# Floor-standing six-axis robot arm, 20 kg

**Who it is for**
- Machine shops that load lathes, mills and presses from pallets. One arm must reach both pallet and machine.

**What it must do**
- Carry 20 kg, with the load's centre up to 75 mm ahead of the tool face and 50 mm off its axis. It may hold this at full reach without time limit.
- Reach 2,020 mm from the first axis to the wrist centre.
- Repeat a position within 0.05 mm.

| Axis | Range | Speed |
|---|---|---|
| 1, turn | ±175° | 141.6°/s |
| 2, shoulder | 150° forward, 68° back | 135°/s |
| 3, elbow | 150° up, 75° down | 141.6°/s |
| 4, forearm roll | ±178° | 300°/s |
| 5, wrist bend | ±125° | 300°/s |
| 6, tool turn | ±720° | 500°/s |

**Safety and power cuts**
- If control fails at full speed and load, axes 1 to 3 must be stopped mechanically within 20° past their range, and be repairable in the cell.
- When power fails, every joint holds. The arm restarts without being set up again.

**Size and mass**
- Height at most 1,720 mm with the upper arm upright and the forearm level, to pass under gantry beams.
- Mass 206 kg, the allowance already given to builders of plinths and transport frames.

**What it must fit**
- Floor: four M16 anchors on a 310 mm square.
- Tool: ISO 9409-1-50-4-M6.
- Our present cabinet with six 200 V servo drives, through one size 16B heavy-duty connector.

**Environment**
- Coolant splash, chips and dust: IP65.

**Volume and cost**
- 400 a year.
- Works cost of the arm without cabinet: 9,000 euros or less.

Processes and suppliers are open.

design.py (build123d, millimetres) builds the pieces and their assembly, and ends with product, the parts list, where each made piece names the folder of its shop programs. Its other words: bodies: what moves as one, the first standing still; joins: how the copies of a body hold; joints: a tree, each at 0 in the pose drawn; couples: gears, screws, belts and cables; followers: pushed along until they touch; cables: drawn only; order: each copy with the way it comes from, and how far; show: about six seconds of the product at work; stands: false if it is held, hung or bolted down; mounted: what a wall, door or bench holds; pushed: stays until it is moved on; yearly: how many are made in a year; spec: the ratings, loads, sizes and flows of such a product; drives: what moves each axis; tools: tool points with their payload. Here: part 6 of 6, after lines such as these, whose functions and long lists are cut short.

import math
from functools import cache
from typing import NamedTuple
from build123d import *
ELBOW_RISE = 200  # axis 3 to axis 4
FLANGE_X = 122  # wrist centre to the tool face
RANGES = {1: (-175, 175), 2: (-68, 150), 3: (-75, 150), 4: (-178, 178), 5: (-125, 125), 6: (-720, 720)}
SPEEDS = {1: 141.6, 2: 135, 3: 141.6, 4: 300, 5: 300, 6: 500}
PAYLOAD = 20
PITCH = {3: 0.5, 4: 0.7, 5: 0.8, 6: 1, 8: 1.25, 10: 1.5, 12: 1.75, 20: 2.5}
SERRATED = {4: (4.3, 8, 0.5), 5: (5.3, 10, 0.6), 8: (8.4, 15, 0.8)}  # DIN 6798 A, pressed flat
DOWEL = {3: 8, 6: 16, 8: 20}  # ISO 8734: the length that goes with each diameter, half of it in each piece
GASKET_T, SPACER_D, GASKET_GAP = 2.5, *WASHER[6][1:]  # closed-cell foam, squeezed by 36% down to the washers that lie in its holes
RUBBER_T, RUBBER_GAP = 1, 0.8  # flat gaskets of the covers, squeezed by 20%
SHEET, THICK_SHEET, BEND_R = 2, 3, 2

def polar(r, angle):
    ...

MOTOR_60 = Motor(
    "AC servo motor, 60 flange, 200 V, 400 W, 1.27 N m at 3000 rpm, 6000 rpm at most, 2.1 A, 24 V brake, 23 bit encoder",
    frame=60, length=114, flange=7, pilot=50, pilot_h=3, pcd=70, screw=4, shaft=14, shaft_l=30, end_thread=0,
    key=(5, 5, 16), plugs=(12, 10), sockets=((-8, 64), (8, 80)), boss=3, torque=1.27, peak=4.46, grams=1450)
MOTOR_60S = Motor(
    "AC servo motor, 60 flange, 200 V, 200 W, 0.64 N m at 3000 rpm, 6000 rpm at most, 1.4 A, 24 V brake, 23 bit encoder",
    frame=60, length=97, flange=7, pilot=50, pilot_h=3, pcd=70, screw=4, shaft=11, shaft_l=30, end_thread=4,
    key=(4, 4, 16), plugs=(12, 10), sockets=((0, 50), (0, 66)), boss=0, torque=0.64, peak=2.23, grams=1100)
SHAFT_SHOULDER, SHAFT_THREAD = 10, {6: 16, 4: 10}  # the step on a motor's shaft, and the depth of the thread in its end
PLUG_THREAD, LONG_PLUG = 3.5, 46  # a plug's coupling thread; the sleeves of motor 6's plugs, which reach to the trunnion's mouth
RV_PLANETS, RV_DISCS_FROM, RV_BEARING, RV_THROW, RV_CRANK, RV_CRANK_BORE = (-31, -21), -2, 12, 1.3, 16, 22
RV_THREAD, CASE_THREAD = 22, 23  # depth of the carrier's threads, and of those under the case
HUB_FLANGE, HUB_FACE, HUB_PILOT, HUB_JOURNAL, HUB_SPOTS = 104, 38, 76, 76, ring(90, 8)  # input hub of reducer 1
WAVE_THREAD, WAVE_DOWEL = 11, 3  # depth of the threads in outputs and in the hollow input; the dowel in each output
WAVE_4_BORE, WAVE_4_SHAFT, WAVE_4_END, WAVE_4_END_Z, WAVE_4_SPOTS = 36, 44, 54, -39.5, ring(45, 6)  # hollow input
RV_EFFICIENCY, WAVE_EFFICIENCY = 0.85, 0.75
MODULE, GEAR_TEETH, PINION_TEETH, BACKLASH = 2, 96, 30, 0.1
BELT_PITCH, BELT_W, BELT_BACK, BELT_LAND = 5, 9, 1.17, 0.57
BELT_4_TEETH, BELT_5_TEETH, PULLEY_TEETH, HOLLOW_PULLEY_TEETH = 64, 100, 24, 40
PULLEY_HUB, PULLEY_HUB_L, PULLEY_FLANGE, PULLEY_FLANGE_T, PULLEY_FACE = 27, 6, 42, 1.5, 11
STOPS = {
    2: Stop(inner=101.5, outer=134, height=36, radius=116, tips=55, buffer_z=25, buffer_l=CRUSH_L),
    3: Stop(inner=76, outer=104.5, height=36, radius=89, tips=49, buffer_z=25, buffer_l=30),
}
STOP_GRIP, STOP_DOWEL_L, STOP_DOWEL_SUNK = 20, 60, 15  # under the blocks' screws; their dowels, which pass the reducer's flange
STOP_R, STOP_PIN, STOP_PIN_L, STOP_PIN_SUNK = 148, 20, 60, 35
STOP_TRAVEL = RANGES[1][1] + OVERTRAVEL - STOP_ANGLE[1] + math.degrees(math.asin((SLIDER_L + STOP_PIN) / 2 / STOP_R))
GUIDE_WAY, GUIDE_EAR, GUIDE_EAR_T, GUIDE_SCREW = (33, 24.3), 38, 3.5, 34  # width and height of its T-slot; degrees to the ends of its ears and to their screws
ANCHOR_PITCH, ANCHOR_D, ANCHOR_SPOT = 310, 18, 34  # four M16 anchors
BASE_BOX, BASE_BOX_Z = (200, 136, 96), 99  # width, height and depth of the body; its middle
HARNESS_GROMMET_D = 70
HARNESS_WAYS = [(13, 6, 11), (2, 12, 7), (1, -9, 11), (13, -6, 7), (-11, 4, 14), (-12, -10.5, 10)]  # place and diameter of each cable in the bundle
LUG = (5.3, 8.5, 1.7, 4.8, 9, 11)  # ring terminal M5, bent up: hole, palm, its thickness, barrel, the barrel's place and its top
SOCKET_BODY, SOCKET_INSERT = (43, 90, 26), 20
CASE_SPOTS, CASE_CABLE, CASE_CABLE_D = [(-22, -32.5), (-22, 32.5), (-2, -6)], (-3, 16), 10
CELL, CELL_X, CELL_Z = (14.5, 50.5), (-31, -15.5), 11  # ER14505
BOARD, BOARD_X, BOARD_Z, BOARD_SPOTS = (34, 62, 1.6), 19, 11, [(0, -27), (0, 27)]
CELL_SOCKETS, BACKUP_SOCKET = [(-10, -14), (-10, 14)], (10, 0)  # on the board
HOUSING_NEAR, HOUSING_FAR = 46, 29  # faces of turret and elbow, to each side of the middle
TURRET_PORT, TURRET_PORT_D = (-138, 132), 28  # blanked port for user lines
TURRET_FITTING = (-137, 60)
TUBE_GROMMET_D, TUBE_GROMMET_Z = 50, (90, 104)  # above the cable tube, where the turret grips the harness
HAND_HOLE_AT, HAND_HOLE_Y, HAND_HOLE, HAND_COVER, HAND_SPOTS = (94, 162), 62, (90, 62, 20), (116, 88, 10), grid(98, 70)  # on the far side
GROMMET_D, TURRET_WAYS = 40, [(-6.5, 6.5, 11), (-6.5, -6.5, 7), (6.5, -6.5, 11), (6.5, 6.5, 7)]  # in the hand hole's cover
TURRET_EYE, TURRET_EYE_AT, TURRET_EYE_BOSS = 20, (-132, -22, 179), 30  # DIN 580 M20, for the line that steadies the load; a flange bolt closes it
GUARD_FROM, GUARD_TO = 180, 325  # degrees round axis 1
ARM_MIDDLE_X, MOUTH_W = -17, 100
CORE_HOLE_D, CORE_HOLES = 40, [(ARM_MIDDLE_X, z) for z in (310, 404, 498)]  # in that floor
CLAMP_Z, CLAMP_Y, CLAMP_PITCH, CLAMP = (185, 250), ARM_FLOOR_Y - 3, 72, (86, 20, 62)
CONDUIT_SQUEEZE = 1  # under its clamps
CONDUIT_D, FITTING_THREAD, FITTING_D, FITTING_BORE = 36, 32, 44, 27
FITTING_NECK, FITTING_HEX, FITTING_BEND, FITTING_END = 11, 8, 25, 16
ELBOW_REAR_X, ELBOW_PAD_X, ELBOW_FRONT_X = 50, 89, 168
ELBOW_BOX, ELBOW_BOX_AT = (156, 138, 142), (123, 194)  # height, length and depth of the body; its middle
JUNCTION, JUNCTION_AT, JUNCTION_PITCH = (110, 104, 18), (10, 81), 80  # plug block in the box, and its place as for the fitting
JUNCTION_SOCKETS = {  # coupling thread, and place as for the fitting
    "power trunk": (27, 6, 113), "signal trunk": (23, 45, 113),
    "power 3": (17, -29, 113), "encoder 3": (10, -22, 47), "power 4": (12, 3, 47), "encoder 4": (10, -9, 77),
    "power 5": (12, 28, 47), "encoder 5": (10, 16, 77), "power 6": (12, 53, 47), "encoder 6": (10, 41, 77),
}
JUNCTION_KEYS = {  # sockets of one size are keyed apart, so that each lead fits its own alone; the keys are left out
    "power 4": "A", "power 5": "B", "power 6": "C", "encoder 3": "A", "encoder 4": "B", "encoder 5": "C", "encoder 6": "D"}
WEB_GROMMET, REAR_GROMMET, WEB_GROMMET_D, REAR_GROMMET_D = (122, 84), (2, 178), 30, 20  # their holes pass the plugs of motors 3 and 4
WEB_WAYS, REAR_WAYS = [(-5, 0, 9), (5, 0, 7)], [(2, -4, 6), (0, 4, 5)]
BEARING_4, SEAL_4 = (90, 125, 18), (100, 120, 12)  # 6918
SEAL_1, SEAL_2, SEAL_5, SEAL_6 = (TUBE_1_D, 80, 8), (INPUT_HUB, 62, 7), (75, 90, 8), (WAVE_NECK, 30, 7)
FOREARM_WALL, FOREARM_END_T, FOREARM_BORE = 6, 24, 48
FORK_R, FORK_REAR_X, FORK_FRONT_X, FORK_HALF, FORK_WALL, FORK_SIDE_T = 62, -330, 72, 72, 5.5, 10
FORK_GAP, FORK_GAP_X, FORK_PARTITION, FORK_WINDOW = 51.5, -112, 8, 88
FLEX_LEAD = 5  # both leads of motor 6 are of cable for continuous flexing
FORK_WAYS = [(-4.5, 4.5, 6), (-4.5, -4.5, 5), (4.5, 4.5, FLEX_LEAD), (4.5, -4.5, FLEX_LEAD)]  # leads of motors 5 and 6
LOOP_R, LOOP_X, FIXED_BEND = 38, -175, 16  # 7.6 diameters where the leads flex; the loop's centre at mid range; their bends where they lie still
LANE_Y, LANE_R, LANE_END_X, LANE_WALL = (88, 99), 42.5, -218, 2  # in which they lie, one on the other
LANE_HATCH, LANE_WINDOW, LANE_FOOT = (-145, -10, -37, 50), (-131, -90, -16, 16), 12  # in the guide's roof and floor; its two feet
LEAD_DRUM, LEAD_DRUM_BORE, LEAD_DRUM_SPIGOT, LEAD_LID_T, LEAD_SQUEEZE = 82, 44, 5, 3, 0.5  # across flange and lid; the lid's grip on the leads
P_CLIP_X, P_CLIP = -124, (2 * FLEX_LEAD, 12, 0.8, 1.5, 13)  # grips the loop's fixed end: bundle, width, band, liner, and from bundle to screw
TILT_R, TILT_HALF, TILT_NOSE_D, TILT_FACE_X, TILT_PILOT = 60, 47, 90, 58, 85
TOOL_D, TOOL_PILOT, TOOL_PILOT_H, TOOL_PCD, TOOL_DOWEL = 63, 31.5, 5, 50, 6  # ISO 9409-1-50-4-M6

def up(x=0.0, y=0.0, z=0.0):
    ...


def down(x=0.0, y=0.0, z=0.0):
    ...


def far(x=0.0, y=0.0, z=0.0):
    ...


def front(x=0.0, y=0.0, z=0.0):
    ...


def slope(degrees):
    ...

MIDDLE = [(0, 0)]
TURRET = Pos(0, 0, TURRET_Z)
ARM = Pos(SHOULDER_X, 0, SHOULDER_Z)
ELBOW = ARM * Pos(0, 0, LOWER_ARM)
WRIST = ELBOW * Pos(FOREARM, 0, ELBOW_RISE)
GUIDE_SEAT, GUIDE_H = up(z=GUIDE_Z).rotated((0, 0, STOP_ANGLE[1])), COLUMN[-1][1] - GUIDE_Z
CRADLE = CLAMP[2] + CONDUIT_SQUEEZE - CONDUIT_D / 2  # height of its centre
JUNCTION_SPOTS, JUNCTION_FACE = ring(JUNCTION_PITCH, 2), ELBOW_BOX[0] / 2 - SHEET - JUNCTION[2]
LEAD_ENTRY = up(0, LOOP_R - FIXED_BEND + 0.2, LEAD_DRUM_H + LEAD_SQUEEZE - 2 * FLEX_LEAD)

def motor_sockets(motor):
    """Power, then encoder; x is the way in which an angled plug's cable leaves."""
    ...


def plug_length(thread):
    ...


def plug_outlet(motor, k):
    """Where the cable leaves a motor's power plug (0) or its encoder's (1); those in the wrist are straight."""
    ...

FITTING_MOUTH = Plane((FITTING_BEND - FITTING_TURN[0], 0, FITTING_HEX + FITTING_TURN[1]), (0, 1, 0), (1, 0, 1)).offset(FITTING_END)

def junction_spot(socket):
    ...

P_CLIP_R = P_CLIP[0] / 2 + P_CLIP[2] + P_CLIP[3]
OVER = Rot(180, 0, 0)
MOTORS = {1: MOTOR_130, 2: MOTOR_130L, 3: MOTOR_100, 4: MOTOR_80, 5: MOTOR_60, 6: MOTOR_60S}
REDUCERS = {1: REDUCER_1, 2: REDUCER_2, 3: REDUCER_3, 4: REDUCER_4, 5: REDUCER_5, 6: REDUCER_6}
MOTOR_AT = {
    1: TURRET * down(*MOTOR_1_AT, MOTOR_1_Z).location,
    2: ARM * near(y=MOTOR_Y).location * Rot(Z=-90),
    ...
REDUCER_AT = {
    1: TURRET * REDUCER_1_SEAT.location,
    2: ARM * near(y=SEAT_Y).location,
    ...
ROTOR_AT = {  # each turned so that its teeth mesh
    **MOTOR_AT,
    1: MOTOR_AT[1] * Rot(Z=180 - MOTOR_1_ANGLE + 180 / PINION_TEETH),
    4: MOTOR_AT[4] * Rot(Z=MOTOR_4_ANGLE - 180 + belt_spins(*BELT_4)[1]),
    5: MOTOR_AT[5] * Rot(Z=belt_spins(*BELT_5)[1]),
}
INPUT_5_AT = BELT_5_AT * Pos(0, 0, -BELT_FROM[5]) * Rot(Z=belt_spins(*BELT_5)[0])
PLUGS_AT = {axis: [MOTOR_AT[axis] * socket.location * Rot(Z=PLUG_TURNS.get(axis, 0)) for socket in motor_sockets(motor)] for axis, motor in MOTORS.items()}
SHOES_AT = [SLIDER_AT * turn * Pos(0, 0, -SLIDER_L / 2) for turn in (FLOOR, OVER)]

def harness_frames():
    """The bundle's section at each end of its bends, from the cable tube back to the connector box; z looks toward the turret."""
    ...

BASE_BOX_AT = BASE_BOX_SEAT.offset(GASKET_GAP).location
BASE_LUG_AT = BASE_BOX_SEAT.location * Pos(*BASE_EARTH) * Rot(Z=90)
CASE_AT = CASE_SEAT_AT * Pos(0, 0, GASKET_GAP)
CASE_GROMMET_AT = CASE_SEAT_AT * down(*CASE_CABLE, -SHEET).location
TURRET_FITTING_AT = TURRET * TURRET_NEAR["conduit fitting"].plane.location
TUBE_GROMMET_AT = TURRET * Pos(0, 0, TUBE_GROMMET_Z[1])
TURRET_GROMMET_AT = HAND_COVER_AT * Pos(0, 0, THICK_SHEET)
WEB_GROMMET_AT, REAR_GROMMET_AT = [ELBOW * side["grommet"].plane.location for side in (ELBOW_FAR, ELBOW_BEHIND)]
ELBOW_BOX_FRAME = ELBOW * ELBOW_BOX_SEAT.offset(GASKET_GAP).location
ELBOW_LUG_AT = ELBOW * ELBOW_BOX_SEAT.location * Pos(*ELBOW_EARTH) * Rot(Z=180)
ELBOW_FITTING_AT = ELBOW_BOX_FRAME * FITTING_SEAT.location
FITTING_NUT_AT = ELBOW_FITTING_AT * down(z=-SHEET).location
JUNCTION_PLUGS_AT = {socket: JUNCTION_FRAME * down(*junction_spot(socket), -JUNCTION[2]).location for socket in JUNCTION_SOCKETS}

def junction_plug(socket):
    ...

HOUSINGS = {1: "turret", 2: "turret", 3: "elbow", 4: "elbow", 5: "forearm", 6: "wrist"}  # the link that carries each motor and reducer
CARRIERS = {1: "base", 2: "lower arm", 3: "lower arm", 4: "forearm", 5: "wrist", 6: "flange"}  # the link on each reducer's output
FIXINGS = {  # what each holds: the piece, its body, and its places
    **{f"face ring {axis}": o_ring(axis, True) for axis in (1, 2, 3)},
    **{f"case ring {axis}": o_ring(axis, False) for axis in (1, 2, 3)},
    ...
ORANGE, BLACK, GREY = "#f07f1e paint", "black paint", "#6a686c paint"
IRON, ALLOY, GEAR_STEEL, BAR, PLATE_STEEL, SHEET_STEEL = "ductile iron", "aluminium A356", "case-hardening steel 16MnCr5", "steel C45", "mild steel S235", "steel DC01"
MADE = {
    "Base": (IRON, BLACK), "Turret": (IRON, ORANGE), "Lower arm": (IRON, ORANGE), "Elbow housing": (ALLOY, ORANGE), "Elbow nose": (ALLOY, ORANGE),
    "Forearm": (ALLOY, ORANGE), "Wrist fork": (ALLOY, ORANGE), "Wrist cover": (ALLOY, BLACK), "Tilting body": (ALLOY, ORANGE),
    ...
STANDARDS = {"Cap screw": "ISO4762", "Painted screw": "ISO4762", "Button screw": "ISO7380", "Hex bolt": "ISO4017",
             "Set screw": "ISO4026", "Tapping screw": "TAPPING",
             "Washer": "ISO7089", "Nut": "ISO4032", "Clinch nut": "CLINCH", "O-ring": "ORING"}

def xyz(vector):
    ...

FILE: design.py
def threads(plane, spots, d, length, pitch=None, male=False):
    """Threads that run from a plane down into a bought piece."""
    return [{"male": male, "d": d, "pitch": pitch or PITCH[d], "from": xyz(plane.from_local_coords((x, y, 0))),
             "to": xyz(plane.from_local_coords((x, y, -length)))} for x, y in spots]


def bought(name, material, finish, grams, **more):
    return {"bought": name, "material": material, "finish": finish, "grams": round(grams, 1), **more}


def standard(piece):
    kind, size = piece.rsplit(" ", 1)
    return {"bought": f"{STANDARDS[kind]} {size}", **({"finish": ORANGE} if kind == "Painted screw" else {})}


def motor_pieces(label, motor):
    sockets = [thread for plane, d in zip(motor_sockets(motor), motor.plugs) for thread in threads(plane, MIDDLE, d, PLUG_THREAD, 1)]
    shaft_end = {"threads": threads(up(z=motor.shaft_l), MIDDLE, motor.end_thread, SHAFT_THREAD[motor.end_thread])} if motor.end_thread else {}
    return {
        f"{label} housing": bought(motor.name, "aluminium", "black paint", 0.33 * motor.grams, threads=sockets),
        f"{label} stator": bought(motor.name, "electrical steel", "copper", 0.28 * motor.grams),
        f"{label} rotor": bought(motor.name, "steel", "ground steel", 0.18 * motor.grams, **shaft_end),
        f"{label} brake": bought(motor.name, "steel", "zinc steel", 0.17 * motor.grams),
        f"{label} encoder": bought(motor.name, "PBT-GF30", "green plastic", 0.016 * motor.grams),
        f"{label} bearing": bought(motor.name, "bearing steel", "ground steel", 0.012 * motor.grams),
    }


def cycloidal_pieces(axis):
    reducer = REDUCERS[axis]
    hub = {"threads": threads(down(z=-HUB_FACE), HUB_SPOTS, 5, HUB_FACE + RV_PLANETS[0])} if axis == 1 else {}
    return {
        f"Reducer {axis} case": bought(reducer.name, "steel", "blackened steel", 0.296 * reducer.grams - INPUT_GRAMS[axis]),
        f"Reducer {axis} carrier": bought(reducer.name, "steel", "bright steel", 0.35 * reducer.grams,
                                          threads=threads(up(z=reducer.out), reducer.out_spots, reducer.out_screw, RV_THREAD)),
        f"Reducer {axis} cranks and discs": bought(reducer.name, "bearing steel", "ground steel", 0.27 * reducer.grams),
        f"Reducer {axis} main bearing": bought(reducer.name, "bearing steel", "ground steel", 0.04 * reducer.grams),
        f"Reducer {axis} seal": bought(reducer.name, "rubber NBR", "black rubber", 0.004 * reducer.grams),
        f"Reducer {axis} input gear": bought(reducer.name, "steel", "ground steel", INPUT_GRAMS[axis], **hub),
    }


def wave_pieces(axis):
    reducer = REDUCERS[axis]
    hollow = {"threads": threads(down(z=WAVE_4_END_Z), WAVE_4_SPOTS, 4, WAVE_THREAD)} if axis == 4 else {}
    return {
        f"Reducer {axis} circular spline": bought(reducer.name, "steel", "blackened steel", 0.61 * reducer.grams),
        f"Reducer {axis} crossed rollers": bought(reducer.name, "bearing steel", "ground steel", 0.01 * reducer.grams),
        f"Reducer {axis} flexspline": bought(reducer.name, "steel", "bright steel", 0.2 * reducer.grams,
                                             threads=threads(up(z=reducer.output[1]), reducer.out_spots, reducer.out_screw, WAVE_THREAD)),
        f"Reducer {axis} wave generator": bought(reducer.name, "steel", "ground steel", 0.18 * reducer.grams, **hollow),
    }


def shaft_seal(size, grams):
    return bought("rotary shaft seal {} x {} x {}, type A, nbr".format(*size), "rubber", "black rubber", grams)


def belt(teeth):
    return bought(f"timing belt round-tooth 5 mm, {BELT_W} wide, endless, {teeth * BELT_PITCH} long, {teeth} teeth", "rubber",
                  "black rubber", 0.15 * teeth, flexible=True)


def cable_grommet(hole, ways, grams):
    return bought(f"split rubber grommet with strain relief for {len(ways)} cables, for a {hole} mm hole, IP65", "rubber", "black rubber", grams)


def dowel_pin(d, length):
    return bought(f"hardened dowel pin {d} m6 x {length}, steel, ISO 8734", "hardened steel, 60 HRC", "ground steel", 0.0061 * d * d * length)


def motor_plug(thread, kind, grams):
    return bought(f"keyed circular plug M{thread}, {kind}, IP65", "zinc", "black plastic", grams,
                  threads=threads(up(), MIDDLE, thread, PLUG_THREAD - 0.5, 1, True))


POWER, SIGNAL = "power insert of 5 poles and earth, ", "signal insert of 8 poles, "
INPUT_GRAMS = {1: 750, 2: 320, 3: 330}
MOTOR_LABELS = {1: "Main motor", 2: "Motor 2", 3: "Motor 3", 4: "Motor 4", 5: "Motor 5", 6: "Motor 6"}
CONNECTOR = "heavy-duty connector set, size 16B, 400 V, with earth and four modules: three of 3 x 40 A and 4 x 10 A each, one of 25 x 4 A, IP65"
ROOF_SEAL = "bonded sealing washer M4, 4.6 x 9 x 1, steel with a lip of NBR"
BEARINGS = {1: ("deep groove ball bearing 6814, 70 x 90 x 10", 130), 4: ("deep groove ball bearing 6918-2RS, 90 x 125 x 18, greased for life", 570),
            5: ("deep groove ball bearing 6814-2RS, 70 x 90 x 10", 135)}
PIECES = {
    **{name: {"folder": name.lower().replace(" ", "_"), "material": material, "finish": finish} for name, (material, finish) in MADE.items()},
    **{name: entry for axis in MOTORS for name, entry in motor_pieces(MOTOR_LABELS[axis], MOTORS[axis]).items()},
    **{name: entry for axis in (1, 2, 3) for name, entry in cycloidal_pieces(axis).items()},
    **{name: entry for axis in (4, 5, 6) for name, entry in wave_pieces(axis).items()},
    **{f"Axis {axis} bearing {side} ring": bought(name, "bearing steel", "ground steel", grams / 2) for axis, (name, grams) in BEARINGS.items()
       for side in ("outer", "inner")},
    **{"Key {}x{}x{}".format(*motor.key): bought("parallel key DIN6885 A {} x {} x {}, steel C45".format(*motor.key), BAR, "bright steel",
                                                 0.0073 * math.prod(motor.key)) for motor in MOTORS.values()},
    **{piece: standard(piece) for piece, _, _ in FIXINGS.values() if piece.rsplit(" ", 1)[0] in STANDARDS},
    **{f"Dowel pin {d}x{length}": dowel_pin(d, length) for d, length in (*DOWEL.items(), (8, STOP_DOWEL_L), (10, STOP_DOWEL_L))},
    "Stop pin": dowel_pin(STOP_PIN, STOP_PIN_L),
    **{f"Serrated washer M{d}": bought(f"serrated lock washer DIN 6798 A {bore}", "spring steel", "zinc steel", 0.005 * (outside ** 2 - bore ** 2) * thickness)
       for d, (bore, outside, thickness) in SERRATED.items()},
    **{piece: bought("taper screw plug DIN906 M10x1, steel, hexagon socket 5", PLATE_STEEL, "zinc steel", 3.9, threads=threads(up(), MIDDLE, 10, 8, 1, True))
       for piece in ("Grease plug", "Deck plug")},
    "Earth terminal": bought("bare ring terminal 4 mm2, M5, bent 90 degrees", "copper, tinned", "tin", 1.5),
    "Bonded seal ring": bought(ROOF_SEAL, "steel", "zinc steel", 0.3), "Bonded seal lip": bought(ROOF_SEAL, "rubber NBR", "black rubber", 0.1),
    "Eye plug": bought(f"hexagon flange bolt DIN 6921 M{TURRET_EYE} x {TURRET_EYE_BOSS}", "steel", "blackened steel", 190,
                       threads=threads(up(), MIDDLE, TURRET_EYE, TURRET_EYE_BOSS, male=True)),
    "Circlip": bought("shaft circlip DIN 471 70 x 2.5, groove 67 x 2.65", "spring steel", "blackened steel", 22, flexible=True),
    "Axis 4 circlip": bought("bore circlip, light series SB 125 x 2.5, groove 128.2 x 2.65", "spring steel", "blackened steel", 39, flexible=True),
    "P-clip": bought(f"rubber-lined P-clip {P_CLIP[0]} x {P_CLIP[1]}, M5, DIN 3016", "steel", "zinc steel", 6),
    "Cable tube seal": shaft_seal(SEAL_1, 38), "Input seal": shaft_seal(SEAL_2, 27), "Axis 4 seal": shaft_seal(SEAL_4, 85),
    "Axis 5 seal": shaft_seal(SEAL_5, 30), "Motor 6 seal": shaft_seal(SEAL_6, 7),
    "Axis 4 belt": belt(BELT_4_TEETH), "Axis 5 belt": belt(BELT_5_TEETH),
    "Pulley": bought("timing pulley HTD 5M, 24 teeth, 9 mm belt, bore 14, keyway", "aluminium", "aluminium", 40,
                     threads=threads(far(0, PULLEY_HUB / 2, PULLEY_HUB_L / 2), MIDDLE, 4, (PULLEY_HUB - MOTOR_60.shaft) / 2)),
    "Plug M23": motor_plug(23, POWER + "angled, 630 V 30 A", 110), "Plug M16": motor_plug(16, SIGNAL + "angled, 60 V 3 A", 50),
    "Plug M12": motor_plug(12, POWER + "angled, 630 V 12 A", 25), "Angled plug M10": motor_plug(10, SIGNAL + "angled, 60 V 1 A", 14),
    "Straight plug M12": motor_plug(12, POWER + "straight, 630 V 12 A", 18), "Plug M10": motor_plug(10, SIGNAL + "straight, 60 V 1 A", 9),
    "Long plug M12": motor_plug(12, POWER + "straight, with a long coupling sleeve, 630 V 12 A", 26),
    "Long plug M10": motor_plug(10, SIGNAL + "straight, with a long coupling sleeve, 60 V 1 A", 18),
    **{junction_plug(socket): motor_plug(12, f"{POWER}straight, key {key}, 630 V 12 A", 18) for socket, key in JUNCTION_KEYS.items() if "power" in socket},
    **{junction_plug(socket): motor_plug(10, f"{SIGNAL}straight, key {key}, 60 V 1 A", 9) for socket, key in JUNCTION_KEYS.items() if "encoder" in socket},
    "Straight plug M17": motor_plug(17, POWER + "straight, 630 V 26 A", 45),
    "Straight plug M23": motor_plug(23, "straight, 26 contacts, 150 V 3 A", 90), "Straight plug M27": motor_plug(27, "straight, 26 contacts, 630 V, to 30 A", 130),
    "Connector socket": bought(CONNECTOR, "aluminium A380", "black paint", 260),
    "Connector gasket": bought(CONNECTOR, "rubber NBR", "black rubber", 1.2),
    "Connector hood": bought(CONNECTOR, "aluminium A380", "#a9a9ad paint", 380),
    "Connector latch": bought(CONNECTOR, "steel", "black plastic", 40),
    "Conduit fitting": bought("conduit fitting M32 x 1.5, 45 degree elbow that swivels on its threaded neck, for 36 mm conduit, IP66", "PA6", "#8b8584 plastic", 60,
                              threads=threads(up(), MIDDLE, FITTING_THREAD, FITTING_NECK, 1.5, True)),
    "Fitting nut": bought("lock nut M32 x 1.5", "PA6", "grey plastic", 6, threads=threads(up(z=7), MIDDLE, FITTING_THREAD, 7, 1.5)),
    "Junction block": bought("plug block with ten sockets, no two alike in size and key, and an earth terminal, 500 V, 32 A", "PA6", "grey plastic", 300,
                             threads=threads(up(), JUNCTION_SPOTS, 4, 10) + [thread for socket, (d, _, _) in JUNCTION_SOCKETS.items() for thread in
                                                                             threads(down(*junction_spot(socket), -JUNCTION[2]), MIDDLE, d, PLUG_THREAD, 1)]),
    "Harness grommet": cable_grommet(HARNESS_GROMMET_D, HARNESS_WAYS, 34), "Turret grommet": cable_grommet(GROMMET_D, TURRET_WAYS, 18),
    "Motor 3 grommet": cable_grommet(WEB_GROMMET_D, WEB_WAYS, 23), "Motor 4 grommet": cable_grommet(REAR_GROMMET_D, REAR_WAYS, 5),
    "Cable tube grommet": cable_grommet(TUBE_GROMMET_D, HARNESS_WAYS, 38),
    "Wrist grommet": cable_grommet(FOREARM_BORE, FORK_WAYS, 30),
    "Battery grommet": bought(f"rubber grommet for a {CASE_CABLE_D} mm hole", "rubber", "black rubber", 1),
    "Port plug": bought(f"rubber blanking plug for a {TURRET_PORT_D} mm hole", "rubber", "#5a2a1c rubber", 11),
    "Fork plug": bought(f"rubber blanking plug for an {FORK_WINDOW} mm hole", "rubber", "black rubber", 28),
    "Core plug": bought(f"rubber blanking plug for a {CORE_HOLE_D} mm hole", "rubber", "black rubber", 18),
    "Cell": bought("lithium cell ER14505, 3.6 V, 2.6 Ah, with leads and plug", "steel", "#5b3f9a plastic", 18),
}


# ================================================================ the product: bodies and joints
def first(*pieces):
    return [f"{piece}-1" for piece in pieces]


def numbered(piece, *numbers):
    return [f"{piece}-{n}" for n in numbers]


def copies(fixing):
    """The names of the copies of one fixing."""
    before = list(FIXINGS)[:list(FIXINGS).index(fixing)]
    piece, _, places = FIXINGS[fixing]
    start = sum(len(FIXINGS[other][2]) for other in before if FIXINGS[other][0] == piece)
    return numbered(piece, *range(start + 1, start + len(places) + 1))


def motor_part(axis, part):
    return f"{MOTOR_LABELS[axis]} {part}-1"


def stator_side(axis):
    return [motor_part(axis, part) for part in ("housing", "stator", "brake", "encoder")] + numbered(f"{MOTOR_LABELS[axis]} bearing", 1, 2)


def case_side(axis):
    if axis > 3:
        return first(f"Reducer {axis} circular spline", f"Reducer {axis} crossed rollers")
    return first(f"Reducer {axis} case", f"Reducer {axis} seal") + numbered(f"Reducer {axis} main bearing", 1, 2)


def output_side(axis):
    return first(f"Reducer {axis} flexspline") if axis > 3 else first(f"Reducer {axis} carrier", f"Reducer {axis} cranks and discs")


def input_side(axis):
    return f"Reducer {axis} wave generator-1" if axis > 3 else f"Reducer {axis} input gear-1"


KEYS = {1: "Key 6x6x32-1", 2: "Key 6x6x32-2", 3: "Key 6x6x32-3", 4: "Key 5x5x16-1", 5: "Key 5x5x16-2", 6: "Key 4x4x16-1"}
PLUGS = {**{axis: numbered("Plug M23", axis) + numbered("Plug M16", axis) for axis in (1, 2, 3)}, 4: first("Plug M12", "Angled plug M10"),
         5: first("Straight plug M12", "Plug M10"), 6: first("Long plug M12", "Long plug M10")}
BODIES = {
    "base": first("Base", "Stop guide"), "stop block": first("Crush tube") + numbered("Stop shoe", 1, 2),
    "turret": first("Turret", "Turret guard", "Cable tube seal", "Eye plug", "Port plug", "Turret grommet", "Axis 2 stop block", "Input seal",
                    "Conduit fitting", "Stop pin", "Axis 1 bearing outer ring", "Cable tube grommet", "Hand hole gasket", "Hand hole cover"),
    "lower arm": first("Lower arm", "Plate carrier", "Cable plate") + numbered("Conduit clamp", 1, 2),
    "elbow": first("Elbow housing", "Axis 3 stop block", "Buffer block", "Elbow box", "Elbow box rim", "Elbow box gasket", "Elbow lid", "Fitting nut", "Junction block",
                   "Motor 4 plate", "Axis 4 belt",
                   "Elbow nose", "Axis 4 bearing outer ring", "Axis 4 seal") + ["Input seal-2", "Conduit fitting-2", "Earth terminal-2"]
             + first("Motor 3 grommet", "Motor 4 grommet", "Elbow seat gasket", "Belt cover gasket", "Belt cover", "Axis 4 circlip"),
    "forearm": first("Forearm", "Axis 4 shaft", "Axis 4 cable tube", "Axis 4 bearing inner ring", "Wrist fork", "Fork plug", "Wrist grommet",
                     "Motor 5 plate", "Tensioner", "Axis 5 belt",
                     "Axis 5 bearing outer ring", "Axis 5 seal", "Cable guide", "P-clip") + numbered("Wrist cover", 1, 2) + numbered("Wrist cover gasket", 1, 2),
    "wrist": first("Tilting body", "Trunnion", "Cable drum", "Drum lid", "Axis 5 bearing inner ring", "Circlip", "Adapter", "Motor 6 seal"),
    "flange": first("Tool flange"),
    "rotor 1": first("Pinion", "Pinion washer"), "input 1": [input_side(1), *first("Centre gear", "Axis 1 bearing inner ring")], "rotor 2": [input_side(2)], "rotor 3": [input_side(3)],
    "rotor 4": ["Pulley-1"], "input 4": [input_side(4), "Hollow pulley-1"], "rotor 5": ["Pulley-2"],
    "input 5": [input_side(5), "Pulley-3", "Key 5x5x16-3"], "rotor 6": [input_side(6)],
}
for axis in MOTORS:
    BODIES[HOUSINGS[axis]] += stator_side(axis) + case_side(axis) + PLUGS[axis]
    BODIES[CARRIERS[axis]] += output_side(axis)
    BODIES[f"rotor {axis}"] += [motor_part(axis, "rotor"), KEYS[axis]]
for fixing, (_, body, _) in FIXINGS.items():
    BODIES[body] += copies(fixing)

LINKS = ["base", "turret", "lower arm", "elbow", "forearm", "wrist", "flange"]
AXES = {1: (0, 0, 1), 2: (0, 1, 0), 3: (0, -1, 0), 4: (1, 0, 0), 5: (0, -1, 0), 6: (1, 0, 0)}
FIRST_STAGE = {1: GEAR_TEETH / PINION_TEETH, 4: HOLLOW_PULLEY_TEETH / PULLEY_TEETH, 5: 1}
INPUTS = {axis: f"input {axis}" if axis in FIRST_STAGE else f"rotor {axis}" for axis in MOTORS}


def hinge(name, on, moves, place, axis, **more):
    return {"name": name, "type": "hinge", "on": on, "moves": moves, "at": xyz(place.position), "axis": list(AXES[axis]), **more}


def drive(axis):
    """What the motor gives through its gearing, or what the reducer bears if that is less."""
    motor, (rated, peak) = MOTORS[axis], REDUCER_LIMITS[axis]
    gain = REDUCERS[axis].ratio * FIRST_STAGE.get(axis, 1) * (RV_EFFICIENCY if axis <= 3 else WAVE_EFFICIENCY)
    return {"joint": f"axis {axis}", "by": [motor_part(axis, "stator"), motor_part(axis, "rotor")], "rated": int(min(motor.torque * gain, rated)),
            "peak": int(min(motor.peak * gain, peak)),
            "speed": SPEEDS[axis], "brake": True}


# N m: lasting, and in starting and stopping. With 20 kg at full reach, weight asks 1,090 of axis 2 and 445 of axis 3. The drive of axis 2 holds its peak
# under the 4,000 of its reducer, since reducer 1 bears it as a tilting moment: 4,900 in a stop, and 2,450 in work, which the controller's ramps keep to.
REDUCER_LIMITS = {1: (980, 2450), 2: (1600, 2695), 3: (600, 1500), 4: (76, 216), 5: (44, 96), 6: (34, 44)}

JOINTS = [  # the ranges are the controller's; the hard stops of axes 1 to 3 lie just beyond them
    *[hinge(f"axis {axis}", LINKS[axis - 1], LINKS[axis], REDUCER_AT[axis], axis, range=list(RANGES[axis])) for axis in MOTORS],
    *[hinge(f"input {axis}", HOUSINGS[axis], f"input {axis}", REDUCER_AT[axis], axis) for axis in FIRST_STAGE],
    *[hinge(f"rotor {axis}", HOUSINGS[axis], f"rotor {axis}", MOTOR_AT[axis], axis) for axis in MOTORS],
    hinge("stop block", "base", "stop block", GUIDE_SEAT.location, 1, range=[-round(STOP_TRAVEL, 1), round(STOP_TRAVEL, 1)]),
]
COUPLES = [
    *[{"follows": INPUTS[axis], "drive": f"axis {axis}", "ratio": REDUCERS[axis].ratio * (1 if axis == 2 else -1),
       "between": [input_side(axis), output_side(axis)[-1]], "unit": True} for axis in MOTORS],
    {"follows": "rotor 1", "drive": "input 1", "ratio": -FIRST_STAGE[1], "between": first("Pinion", "Centre gear")},
    {"follows": "rotor 4", "drive": "input 4", "between": first("Pulley", "Hollow pulley"), "belt": "Axis 4 belt-1"},
    {"follows": "rotor 5", "drive": "input 5", "between": numbered("Pulley", 2, 3), "belt": "Axis 5 belt-1"},
]
PRESSED = {
    "Base-1": copies("carrier dowel 1"),
    "Turret-1": [*first("Stop pin", "Cable tube seal", "Axis 1 bearing outer ring", "Input seal", "Port plug", "Cable tube grommet"),
                 *copies("case dowel 1"), *copies("stop dowels 2")],
    "Hand hole cover-1": first("Turret grommet"),
    input_side(1): first("Axis 1 bearing inner ring"),
    **{f"Axis {axis} stop block-1": copies(f"buffers {axis}") for axis in STOPS},
    **{shoe: first("Crush tube") for shoe in numbered("Stop shoe", 1, 2)},
    "Lower arm-1": [*copies("carrier dowel 2"), *copies("carrier dowel 3"), *copies("core plugs")],
    "Connector box-1": [*copies("battery case nuts"), *first("Battery grommet", "Harness grommet")],
    "Connector box rim-1": copies("connector box nuts"),
    "Connector lid-1": copies("socket nuts"),
    "Elbow housing-1": ["Input seal-2", *first("Motor 3 grommet", "Motor 4 grommet"), *copies("stop dowels 3"), *copies("nose dowel")],
    "Elbow box rim-1": copies("elbow box nuts"),
    "Elbow nose-1": first("Axis 4 bearing outer ring", "Axis 4 seal"),
    "Axis 4 shaft-1": ["Axis 4 bearing inner ring-1", *copies("output dowel 4"), *copies("forearm dowel")],
    "Forearm-1": copies("fork dowel"),
    "Wrist fork-1": first("Axis 5 bearing outer ring", "Axis 5 seal", "Wrist grommet"),
    "Tilting body-1": [*copies("output dowel 5"), *copies("adapter dowel")],
    "Trunnion-1": first("Axis 5 bearing inner ring"),
    "Adapter-1": first("Motor 6 seal"),
    "Tool flange-1": copies("output dowel 6"),
    "Axis 1 cable tube-1": copies("tube ring"),  # this O-ring and the next three are stretched into their grooves
    **{f"Reducer {axis} case-1": copies(f"case ring {axis}") for axis in (1, 2, 3)},
}
JOINS = [*[[copy, seat_of, "press"] for seat_of, pressed in PRESSED.items() for copy in pressed], ["Circlip-1", "Trunnion-1", "snap"],
         ["Fork plug-1", "Wrist fork-1", "snap"], ["Axis 4 cable tube-1", "Axis 4 shaft-1", "snap"], ["Axis 4 circlip-1", "Elbow nose-1", "snap"],
         ["Name plate-1", "Connector box-1", "glue"], ["Connector box gasket-1", "Connector lid-1", "glue"], ["Elbow box gasket-1", "Elbow lid-1", "glue"],
         *[[f"{box} box rim-1", f"{box} box-1", "weld"] for box in ("Connector", "Elbow")]]


# ================================================================ the product: order of assembly
def way_of(place):
    """The z of a place."""
    return Plane(place).z_dir


def put(what, way, travel):
    return {"put": [what] if isinstance(what, str) else what, "from": xyz(way_of(way) if isinstance(way, Location) else way), "travel": travel}


def fit(*fixings, travel=55, way=None):
    """Steps that put screws, nuts and rings in along their own axes."""
    steps = {}
    for fixing in fixings:
        for copy, place in placed(fixing):
            steps.setdefault((fixing, *xyz(way_of(place))), put([], way or place, travel))["put"].append(copy)
    return list(steps.values())


def from_inside(box_at, *pieces):
    """Steps for nuts, grommets and plugs that pass through a box's opening, and go into its walls along their own axes."""
    steps = []
    for copy, place in pieces:
        spot = (box_at.inverse() * place).position
        aside = Plane(box_at).from_local_coords((-spot.X / 2, -spot.Y / 2, 0)) - box_at.position
        steps.append({"put": [copy], "path": [xyz(way_of(place) * 14), xyz(aside), xyz(way_of(box_at) * 150)]})
    return steps


def placed(fixing):
    return zip(copies(fixing), FIXINGS[fixing][2])


def group(name, *steps):
    return {"group": name, "steps": list(steps)}


def motor_steps(axis):
    return [{"put": stator_side(axis) + [motor_part(axis, "rotor")]}, put(KEYS[axis], ROTOR_AT[axis] * front().location, 10)]


def reducer_unit(axis):
    return case_side(axis) + output_side(axis) + ([] if axis in (2, 3, 6) else [input_side(axis)])


def cycloidal_steps(axis):
    return [{"put": reducer_unit(axis)}, *fit(f"face ring {axis}", f"case ring {axis}", travel=30)]


def stop_block_group(axis):
    return group(f"stop block {axis}", {"put": [f"Axis {axis} stop block-1"]}, *fit(f"buffers {axis}", travel=12))


def stop_steps(axis):
    """The case's screws, then the dowels through its flange, and the block on them."""
    return [*fit(f"case {axis}", f"stop dowels {axis}", travel=65), put(f"@stop block {axis}", NEAR, 40), *fit(f"stop {axis}", travel=70)]


def plug_in(axis):
    return [put(copy, place, 6) for copy, place in zip(PLUGS[axis], PLUGS_AT[axis])]


UP, DOWN, NEAR, FAR, AHEAD, BEHIND = (0, 0, 1), (0, 0, -1), (0, -1, 0), (0, 1, 0), (1, 0, 0), (-1, 0, 0)
ORDER = [  # the base stands on an open fixture, so that the carrier's screws and the hatch are reached from below
    {"put": ["Base-1"]}, *fit("deck", "grease drain", "carrier dowel 1", travel=14),
    *fit("earth stud", "earth stud's washer", "earth stud's nut", "earth washer", "earth nut", travel=32),
    *[stop_block_group(axis) for axis in STOPS],
    group("slider", {"put": ["Crush tube-1"]}, *[put(shoe, place * OVER, 10) for shoe, place in zip(numbered("Stop shoe", 1, 2), SHOES_AT)]),
    group("stop guide", {"put": ["Stop guide-1"]}, {**put("@slider", UP, 40), "turn": {"at": [0, 0, 0], "axis": list(UP), "angle": 2 * GUIDE_EAR}}),
    group("cable tube", {"put": ["Axis 1 cable tube-1"]}, *fit("tube ring", travel=140)), put("@cable tube", UP, 60),
    group("reducer 1", *cycloidal_steps(1), put("Centre gear-1", UP, 35), *fit("centre gear")),
    group("turret", {"put": ["Turret-1"]}, put("Cable tube seal-1", DOWN, 90), put(first("Axis 1 bearing outer ring", "Axis 1 bearing inner ring"), DOWN, 80),
          put("Stop pin-1", DOWN, 50), put("Input seal-1", FAR, 40), *fit("turret grease", "case dowel 1", travel=12),
          put("@reducer 1", DOWN, 80), *fit("case 1")),
    put("@turret", UP, 150), *fit("carrier 1"), put("@stop guide", BEHIND, 80), *fit("stop guide", travel=20),
    {"put": ["Cable tube grommet-1"], "path": [[0, 0, 22], [0, -9, 0], [0, 0, 44], [HAND_HOLE_AT[0], 0, 0], [0, 110, 0]]},
    group("hand hole cover", {"put": ["Hand hole cover-1"]}, put("Turret grommet-1", FAR, 12)),
    put("Hand hole gasket-1", FAR, 10), put("@hand hole cover", FAR, 20), *fit("hand hole", travel=20),
    group("motor 1", *motor_steps(1), put("Pinion-1", DOWN, 50), put("Pinion washer-1", DOWN, 10), *fit("pinion")),
    put("@motor 1", UP, 80), *fit("motor 1", travel=30),
    group("reducer 2", *cycloidal_steps(2)), put("@reducer 2", NEAR, 70), *stop_steps(2),
    group("motor 2", *motor_steps(2), put(input_side(2), NEAR, 50), *fit("input gear 2")),
    put("@motor 2", FAR, 90), *fit("motor 2", travel=30),
    put("Eye plug-1", UP, 35), put("Port plug-1", NEAR, 16), put("Conduit fitting-1", NEAR, 14),
    put("Turret guard-1", (*polar(1, (GUARD_FROM + GUARD_TO) / 2), 0), 80), *fit("guard"),
    group("lower arm", {"put": ["Lower arm-1"]}, *fit("carrier dowel 2", "carrier dowel 3", "core plugs", "arm's back", travel=14), *fit("sling plugs", travel=25)),
    put("@lower arm", NEAR, 100), *fit("carrier 2", "arm grease", travel=100),
    group("reducer 3", *cycloidal_steps(3)),
    group("motor 3", *motor_steps(3), put(input_side(3), NEAR, 50), *fit("input gear 3")),
    group("reducer 4", {"put": reducer_unit(4)}, put("Hollow pulley-1", BEHIND, 10), *fit("hollow pulley")),
    group("motor 4", *motor_steps(4), put("Motor 4 plate-1", AHEAD, 50), *fit("motor 4", travel=20), put("Pulley-1", AHEAD, 30), *fit("pulley 1", travel=12)),
    group("shaft 4", {"put": ["Axis 4 shaft-1"]}, *fit("output dowel 4", "forearm dowel", travel=12)),
    group("nose", {"put": ["Elbow nose-1"]}, put("Axis 4 seal-1", BEHIND, 160), put("@shaft 4", AHEAD, 140),
          put(first("Axis 4 bearing outer ring", "Axis 4 bearing inner ring"), BEHIND, 150), put("Axis 4 circlip-1", BEHIND, 130)),
    group("elbow", {"put": ["Elbow housing-1"]}, put("Input seal-2", FAR, 40), put("Motor 3 grommet-1", FAR, 26), put("Motor 4 grommet-1", BEHIND, 16),
          *fit("elbow grease", "nose dowel", travel=12), *fit("crane plug", travel=16),
          put("@reducer 3", NEAR, 70), *stop_steps(3), put("@motor 3", FAR, 90), *fit("motor 3", travel=30),
          put("@reducer 4", AHEAD, 80), *fit("reducer 4"), put("@motor 4", BEHIND, 50),
          # The endless belt goes in by its window, behind the hollow pulley, and over the small one while motor 4 is pushed 8 inward
          {"put": ["Axis 4 belt-1"], "in_place": "wound"},
          *fit("plate 4 washers", "plate 4", travel=20), put("Belt cover gasket-1", FAR, 10), put("Belt cover-1", FAR, 10), *fit("belt cover", travel=20),
          put("@nose", AHEAD, 30), *fit("nose"), *fit("shaft 4", travel=165), put("Axis 4 cable tube-1", AHEAD, 250),
          put("Buffer block-1", AHEAD, 20), *fit("buffer block", travel=100)),
    put("@elbow", FAR, 100), *fit("carrier 3", travel=100),
    put("Forearm-1", AHEAD, 20), *fit("forearm", "fork dowel", travel=30), put("Wrist fork-1", AHEAD, 20), *fit("fork", travel=45),
    put("Wrist grommet-1", AHEAD, 400), put("Fork plug-1", AHEAD, 200), put("Axis 5 seal-1", FAR, 25),
    group("tilting body", {"put": ["Tilting body-1"]}, *fit("output dowel 5", "adapter dowel", travel=10)),
    put("@tilting body", AHEAD, 130), put(reducer_unit(5), NEAR, 35), *fit("reducer 5"),
    *fit("tilting body", travel=125), put("Trunnion-1", FAR, 35), *fit("trunnion"),
    put(first("Axis 5 bearing outer ring", "Axis 5 bearing inner ring"), FAR, 25), put("Circlip-1", FAR, 12),
    group("adapter", {"put": ["Adapter-1"]}, put("Motor 6 seal-1", AHEAD, 25)),
    group("motor 6", *motor_steps(6), put("@adapter", AHEAD, 40), *fit("motor 6", travel=20), put(input_side(6), AHEAD, 30), *fit("wave generator 6")),
    group("tool flange", {"put": ["Tool flange-1"]}, *fit("output dowel 6", travel=10)),
    put("@motor 6", AHEAD, 110), *fit("adapter"), put(reducer_unit(6), AHEAD, 30), *fit("reducer 6"), put("@tool flange", AHEAD, 10), *fit("tool flange"),
    group("motor 5", *motor_steps(5), put("Motor 5 plate-1", NEAR, 40), *fit("motor 5", travel=20), put("Pulley-2", NEAR, 30), *fit("pulley 2", travel=12)),
    put("@motor 5", NEAR, 125), put("Key 5x5x16-3", INPUT_5_AT * front().location, 10), put("Pulley-3", NEAR, 30), *fit("pulley 3", travel=12),
    {"put": ["Axis 5 belt-1"], "in_place": "wound"},  # an endless belt, which goes on together with its second pulley
    group("tensioner", {"put": ["Tensioner-1"]}, *fit("lock nut", "tension screw")),
    put("@tensioner", NEAR, 12), *fit("tensioner", "plate 5 washers", "plate 5"),
    *[step for axis in MOTORS for step in plug_in(axis)],
    put("Cable drum-1", FAR, 20), put("Cable guide-1", FAR, 35), put("P-clip-1", FAR, 20), *fit("cable guide washer", "cable guide"),
    put("Drum lid-1", FAR, 10), *fit("cable drum washers", "cable drum", travel=60),
    put("Wrist cover gasket-1", NEAR, 45), put("Wrist cover-1", NEAR, 45), put("Wrist cover gasket-2", FAR, 45), put("Wrist cover-2", FAR, 45), *fit("covers"),
    put(numbered("Conduit clamp", 1, 2), NEAR, 70), *fit("clamps", travel=70), put("Plate carrier-1", NEAR, 20), *fit("plate carrier"),
    put("Cable plate-1", NEAR, 20), *fit("cable plate"),
    group("elbow box", {"put": ["Elbow box-1"]}, put("Elbow box rim-1", NEAR, 10), *from_inside(ELBOW_BOX_FRAME, *placed("elbow box nuts")),
          put("Conduit fitting-2", DOWN, 14), *from_inside(ELBOW_BOX_FRAME, ("Fitting nut-1", FITTING_NUT_AT))),
    put("Elbow seat gasket-1", NEAR, 10), *fit("elbow box spacers", travel=6), put("@elbow box", NEAR, 60), put("Earth terminal-2", NEAR, 160),
    *fit("elbow box washers", "elbow box", "elbow earth washer", "elbow earth", travel=160),
    {"put": ["Junction block-1"], "path": [[0, 0, -30], [JUNCTION_AT[0], 0, 0], [0, -ELBOW_BOX[2], 0]]},
    *[put(list(seal), UP, 10) for seal in zip(copies("roof seal rings"), copies("roof seal lips"))], *fit("junction block"),
    *from_inside(ELBOW_BOX_FRAME, *[plug for socket in list(JUNCTION_SOCKETS)[::-1] for plug in placed(socket)]),
    group("elbow lid", {"put": ["Elbow lid-1"]}, put("Elbow box gasket-1", FAR, 10), *fit("elbow lid spacers", travel=6, way=FAR)),
    put("@elbow lid", NEAR, 20), *fit("elbow lid washers", "elbow lid"),
    group("connector box", {"put": ["Connector box-1"]}, put("Connector box rim-1", BEHIND, 10),
          *from_inside(BASE_BOX_AT, *placed("connector box nuts"), *placed("battery case nuts"), ("Battery grommet-1", CASE_GROMMET_AT)),
          put("Harness grommet-1", BEHIND, 110), put("Name plate-1", NEAR, 10)),
    put("Tunnel gasket-1", BEHIND, 10), *fit("tunnel spacers", travel=6), put("@connector box", BEHIND, 60), put("Earth terminal-1", BEHIND, 110),
    *fit("connector box washers", "connector box", "base earth washer", "base earth", travel=110),
    group("connector lid", {"put": ["Connector lid-1"]}, *fit("socket nuts", travel=6),
          put(first("Connector socket", "Connector gasket", "Connector hood", "Connector latch"), BEHIND, 30), *fit("socket"),
          put("Connector box gasket-1", AHEAD, 30), *fit("connector lid spacers", travel=6, way=AHEAD)),
    put("@connector lid", BEHIND, 30), *fit("connector lid washers", "connector lid"),
    put("Battery case gasket-1", UP, 20), *fit("battery case spacers", travel=6), put("Battery case-1", UP, 20), *fit("battery case"),
    put("Backup board-1", UP, 40), *fit("board"),
    put(numbered("Cell", 1, 2), UP, 40),
    put("Battery lid gasket-1", UP, 10), put("Battery lid-1", UP, 30), *fit("battery lid"),
    put("Hatch gasket-1", DOWN, 15), *fit("hatch spacers", travel=12), put("Hatch cover-1", DOWN, 15), *fit("hatch", travel=20),
]


# ================================================================ the product: cables
def cable(d, *corners, finish="black rubber", bend=3.3):
    """A cable along straight runs between its corners (body, point), rounded to so many diameters."""
    bodies, points = [body for body, _ in corners], [Vector(point) for _, point in corners]
    ways = [(b - a).normalized() for a, b in zip(points, points[1:])]
    through = [(bodies[0], points[0], ways[0])]
    for body, point, before, after in zip(bodies[1:], points[1:], ways, ways[1:]):
        half = math.radians(before.get_angle(after)) / 2
        reach = bend * d * math.tan(half)
        through += [(body, point - before * reach, before),
                    (body, point + after * reach, after)] if reach > d / 10 else [(body, point, (before + after).normalized())]
    through.append((bodies[-1], points[-1], ways[-1]))
    return {"d": d, "finish": finish, "through": [[body, xyz(point), xyz(way)] for body, point, way in through]}


def on(body, frame, *points):
    return [(body, (frame * Pos(*point)).position) for point in points]


def to_plug(axis, k, lead):
    """The last corner of a lead, and its end in the power plug (0) or the encoder's (1)."""
    return on(HOUSINGS[axis], PLUGS_AT[axis][k] * plug_outlet(MOTORS[axis], k).location, (0, 0, lead), (0, 0, 0))


def through(body, grommet, way, *levels):
    """Points on the line of one cable hole in a grommet."""
    return on(body, grommet, *[(*way[:2], z) for z in levels])


def through_axis_1(k, *last):
    """From the connector's insert once round the base and up the cable tube.
    A metre lies free between the grommets that grip it, so axis 1 twists it by 170 degrees a metre."""
    x, y, d = way = HARNESS_WAYS[k]
    frames = harness_frames()
    loop = [["base", xyz(frame.from_local_coords((x, y))), xyz(frame.z_dir)] for frame in (frames[-1].offset(SHEET - INSERT_Z), *frames[::-1])]
    rest = cable(d, *through("turret", TUBE_GROMMET_AT, way, -20), *last)
    return {**rest, "through": loop + rest["through"]}


def base_motor_lead(k, *last):
    """Out by the cover of the hand hole."""
    (x, y, _), way = HARNESS_WAYS[k], TURRET_WAYS[k]
    z, outside = HAND_HOLE_AT[1] - way[1], HAND_HOLE_Y + RUBBER_GAP + THICK_SHEET
    return through_axis_1(k, *on("turret", TURRET, (x, y, z)), *through("turret", TURRET_GROMMET_AT, way, y - outside, 22), *last)


def in_fitting(body, place, inward, aside):
    """The corner in a conduit fitting's bend, so far off its middle."""
    return on(body, place, (inward, aside, FITTING_HEX + (FITTING_BEND - inward) * slope(22.5)))


CONDUIT = cable(  # behind the guard, over the shoulder, under the cable plate, and into the elbow box; its corrugations are left out
    CONDUIT_D, *on("turret", TURRET_FITTING_AT * FITTING_MOUTH.location, (0, 0, 0), (0, 0, 88)), *on("turret", TURRET, (42, -146, 60), (98, -160, 140)),
    *on("turret", ARM, (-14, -224, -96)), *on("lower arm", ARM, (10, -212, 10), *[(ARM_MIDDLE_X, CLAMP_Y - CRADLE + CONDUIT_SQUEEZE / 2, z) for z in (100, 280)]),
    *on("elbow", ELBOW_FITTING_AT * FITTING_MOUTH.location, (0, 0, 135), (0, 0, 0)), finish="#8b8080 plastic", bend=3.1)


def from_junction(socket, drop):
    """The end of a plug in the junction block, and a corner so far under it."""
    end = plug_length(JUNCTION_SOCKETS[socket][0])
    return on("elbow", JUNCTION_PLUGS_AT[socket], (0, 0, end), (0, 0, end + drop))


def trunk(k, socket, side):
    """Through the turret and the conduit to the junction block, so far to one side of the conduit's middle."""
    (x, z), y, (*tube, d) = TURRET_FITTING, 7.5 - side, HARNESS_WAYS[k]
    inside = [[body, xyz(Vector(point) + Vector(way).cross(Vector(FAR)).normalized() * side), way] for body, point, way in CONDUIT["through"]]
    before = through_axis_1(k, *on("turret", TURRET, (*tube, 154), (x, y, 154), (x, y, z + side)), *in_fitting("turret", TURRET_FITTING_AT, 0, side), inside[0][:2])
    after = cable(d, inside[-1][:2], *in_fitting("elbow", ELBOW_FITTING_AT, side, 0), *on("elbow", ELBOW_FITTING_AT, (side, 0, -26)), *from_junction(socket, 15)[::-1])
    return {**before, "through": before["through"][:-1] + inside + after["through"][1:]}


def down_to(socket, z):
    """From the junction block down to the height z, at which a lead passes the window."""
    return from_junction(socket, ELBOW_BOX_AT[1] + JUNCTION_FACE - plug_length(JUNCTION_SOCKETS[socket][0]) - z)


def motor_3_lead(k, lead):
    """Down inside the elbow's web, and out on its far side."""
    way = WEB_WAYS[k]
    x, z = WEB_GROMMET[0] + way[0], (166, 168)[k]
    return cable(way[2], *down_to(f"{LEADS[k]} 3", z), *on("elbow", ELBOW, (x, -88, z), (x, -28, z)),
                 *through("elbow", WEB_GROMMET_AT, way, -28 - HOUSING_FAR, 16), *to_plug(3, k, lead))


def motor_4_lead(k, lead):
    way = REAR_WAYS[k]
    return cable(way[2], *down_to(f"{LEADS[k]} 4", REAR_GROMMET[1] - way[1]), *through("elbow", REAR_GROMMET_AT, way, -34, 10), *to_plug(4, k, lead))


def wrist_lead(axis, k, x, *last):
    """Through the hollow reducer 4, the forearm and the wrist grommet."""
    y, z, d = FORK_WAYS[2 * (axis - 5) + k]
    return cable(d, *down_to(f"{LEADS[k]} {axis}", ELBOW_RISE + z), *on("elbow", ELBOW, (x, y, ELBOW_RISE + z), (ELBOW_FRONT_X - 58, y, ELBOW_RISE + z)),
                 *on("forearm", WRIST, (-600, y, z), (-278, y, z)), *last)


def round_about(body, x, y, z, radius, *angles):
    """Points of a lead that runs clockwise round (x, z) from the wrist centre, as seen from the near side."""
    return [[body, xyz(WRIST.position + Vector(x + u, y, z + v)), xyz((v / radius, 0, -u / radius))] for u, v in [polar(radius, angle) for angle in angles]]


def motor_6_lead(k):
    """Under the guide, up through its window and back through the clip; round the loop and the drum, and by the drum's channel to the plug."""
    (_, z, d), level, entry = FORK_WAYS[2 + k], LANE_Y[1] + LEAD_SQUEEZE / 2 - (k + 0.5) * FLEX_LEAD, -LEAD_ENTRY.origin.Y
    lane = sum(LANE_Y) / 2 + (0.5 - k) * d
    under, held, turn_x = FORK_HALF + 6, LANE_Y[0] + P_CLIP_R + (0.5 - k) * d, LANE_WINDOW[1] + 12
    run = [(-278, under, z), (LANE_WINDOW[0], under, z), (turn_x - 23, held, z), (turn_x, held, z), (turn_x, held, -LOOP_R), (P_CLIP_X - P_CLIP[1] / 2, held, -LOOP_R)]
    plug_x = TILT_FACE_X - MOTOR_60S.sockets[k][1]
    leaves = math.degrees(math.atan2(-entry, plug_x) + math.acos(FIXED_BEND / math.hypot(entry, plug_x))) - 360
    wound = [*round_about("forearm", LANE_HATCH[0], lane, 0, LOOP_R, -90), *round_about("forearm", LOOP_X, lane, 0, LOOP_R, *range(-90, -271, -45)),
             *round_about("forearm", 0, lane, 0, LOOP_R, 90), *round_about("wrist", 0, lane, 0, LOOP_R, 45, 0, -45),
             *round_about("wrist", 0, level, entry, FIXED_BEND, -90, -135, -180, leaves)]
    before = wrist_lead(6, k, 70, *on("forearm", WRIST, *run))
    after = cable(d, wound[-1][:2], *to_plug(6, k, level - MOTOR_60S.frame / 2 - LONG_PLUG), bend=3.05)
    return {**before, "through": before["through"] + wound + after["through"][1:]}


def earth_lead(body, lug, box, *route):
    """From a ring terminal, across its box."""
    return cable(4, *on(body, lug, (LUG[4], 0, LUG[5]), (LUG[4], 0, LUG[5] + 16)), *on(body, box, *route), finish="green plastic")


def cell_lead(k, side):
    """From a cell's end to its socket on the board."""
    x, y, z = CELL_X[1 - k], side * (CELL[1] / 2 + 5), 24 + 2 * k
    socket = BOARD_X + CELL_SOCKETS[k][0], CELL_SOCKETS[k][1] + side
    route = [(x, side * CELL[1] / 2, CELL_Z + 4), (x, y, CELL_Z + 4), (x + 8, y, z), (socket[0] - 8, y, z), (*socket, z), (*socket, BOARD_Z + BOARD[2])]
    return cable(1.2, *on("base", CASE_AT, *route), finish="red plastic" if side > 0 else "black plastic")


INSERT_Z, LEADS = BASE_BOX[2] + GASKET_GAP - SOCKET_INSERT, ("power", "encoder")
# The electrics. The cabinet is left out: its three-phase supply (3.25 kVA in the mean), breaker, six drives on one DC link, 24 V supply and two-channel
# stop circuit end at the connector in the base. The stop buttons there drop the drives' torque and the 24 V, so that all six spring brakes close.
#   Motor rail, 200 V three-phase from each axis's drive, which limits its current. Motors 1 and 2: 15 and 19.6 A (39 A peak) on 40 A contacts and 2.5 mm2,
#     each by its own power lead from the connector. Motor 3: 11.3 A (26 A peak) on 40 A contacts and 1.5 mm2. Motors 4, 5 and 6: 2.6, 2.1 and 1.4 A
#     (8 A peak) on 10 A contacts and 0.5 mm2, motor 6 on 0.25 mm2. Motors 3 to 6 are fed by the power trunk to the junction block, and by a power lead from there.
#   Brake rail, 24 V, 4 A in all, from each drive's brake output: two cores in each power lead.
#   Encoder rail, 5 V, 1 A in all, and one RS-485 pair to each drive: the encoder leads of motors 1 and 2 from the connector;
#     those of motors 3 to 6 by the signal trunk and the junction block.
#   Backup rail, 3.6 V, 0.3 mA, from two cells through the backup board (a diode each, and 100 ohms against a short) and its lead to the
#     connector's insert, where it joins the two backup cores of every encoder lead.
#   Earth: from the connector to a screw of its own on a bare face of the base, which has a stud for the site's earth too; from the junction block to
#     the like on the elbow; and by each power lead to its motor's housing and link. These screws take no thread lock. Serrated washers under their
#     screws bond both boxes and their lids. The lower arm, which has no electric part, is earthed only through its two reducers.
# The trunks are drawn through conduit and fittings with their contacts crimped on, and these are then latched into their plugs.
CABLES = [
    base_motor_lead(0, *on("turret", TURRET, (94, 232, 122)), *to_plug(1, 0, 52)),
    base_motor_lead(1, *on("turret", TURRET, (112, 160, 177)), *to_plug(1, 1, 45)),
    base_motor_lead(2, *to_plug(2, 0, 40)),
    base_motor_lead(3, *on("turret", TURRET, (170, 150, 160)), *to_plug(2, 1, 40)),
    trunk(4, "power trunk", -5.5),
    trunk(5, "signal trunk", 7),
    CONDUIT,
    motor_3_lead(0, 59),
    motor_3_lead(1, 104),
    motor_4_lead(0, 8),
    motor_4_lead(1, 14),
    *[wrist_lead(5, k, 80, *to_plug(5, k, 10)) for k in (0, 1)],
    *[motor_6_lead(k) for k in (0, 1)],
    earth_lead("base", BASE_LUG_AT, BASE_BOX_AT, (36, 34, 40), (0, 34, 52), (0, 34, INSERT_Z)),
    earth_lead("elbow", ELBOW_LUG_AT, ELBOW_BOX_FRAME, (0, -38, 66), (JUNCTION_FACE, -38, 66)),
    *[cell_lead(k, side) for k in (0, 1) for side in (-1, 1)],
    cable(4, *on("base", CASE_AT, (BOARD_X + BACKUP_SOCKET[0], 0, BOARD_Z + BOARD[2]), (BOARD_X + BACKUP_SOCKET[0], 0, 30),
                 (*CASE_CABLE, 30), (*CASE_CABLE, -31)), *on("base", BASE_BOX_AT, (8, -35, INSERT_Z - 22), (8, -35, INSERT_Z))),
]

product = {
    "name": "Six-axis industrial robot arm, 20 kg",
    "yearly": 400,
    "pieces": PIECES,
    "bodies": BODIES,
    "joins": JOINS,
    "joints": JOINTS,
    "couples": COUPLES,
    "followers": [{"joint": "stop block", "between": [shoe, "Stop pin-1"], "pushed": True} for shoe in numbered("Stop shoe", 1, 2)],
    "drives": [drive(axis) for axis in MOTORS],
    "tools": [{"on": "Tool flange-1", "at": xyz((WRIST * Pos(FLANGE_X, 0, 0)).position), "payload_kg": PAYLOAD}],
    "cables": CABLES,
    "order": ORDER,
    "show": [
        {"move": {"axis 1": -95, "axis 2": 35, "axis 3": -5, "axis 5": -50}, "seconds": 1.3},
        {"move": {"axis 2": 55, "axis 3": 5, "axis 5": -40, "axis 6": 90}, "seconds": 0.8},
        {"move": {"axis 2": 5, "axis 3": -10, "axis 5": -75}, "seconds": 0.8},
        {"move": {"axis 1": 85, "axis 2": -15, "axis 3": -30, "axis 4": 90, "axis 5": 45, "axis 6": -180}, "seconds": 1.6},
        {"move": {"axis 2": 30, "axis 3": 25, "axis 5": 0}, "seconds": 0.8},
        {"move": {f"axis {axis}": 0 for axis in MOTORS}, "seconds": 1.2},
    ],
    "stands": False,
    "mounted": ["Base-1"],
    "spec": {"grams": 206000, "size": [None, None, 1563], "ip": 65,
             "mates": [["Tool flange-1", f"PCD {TOOL_PCD}"], ["Base-1", f"holes {ANCHOR_PITCH}"]],
             "loads": [{"on": "Tool flange-1", "newtons": round(9.81 * PAYLOAD), "way": list(DOWN)}]},
}
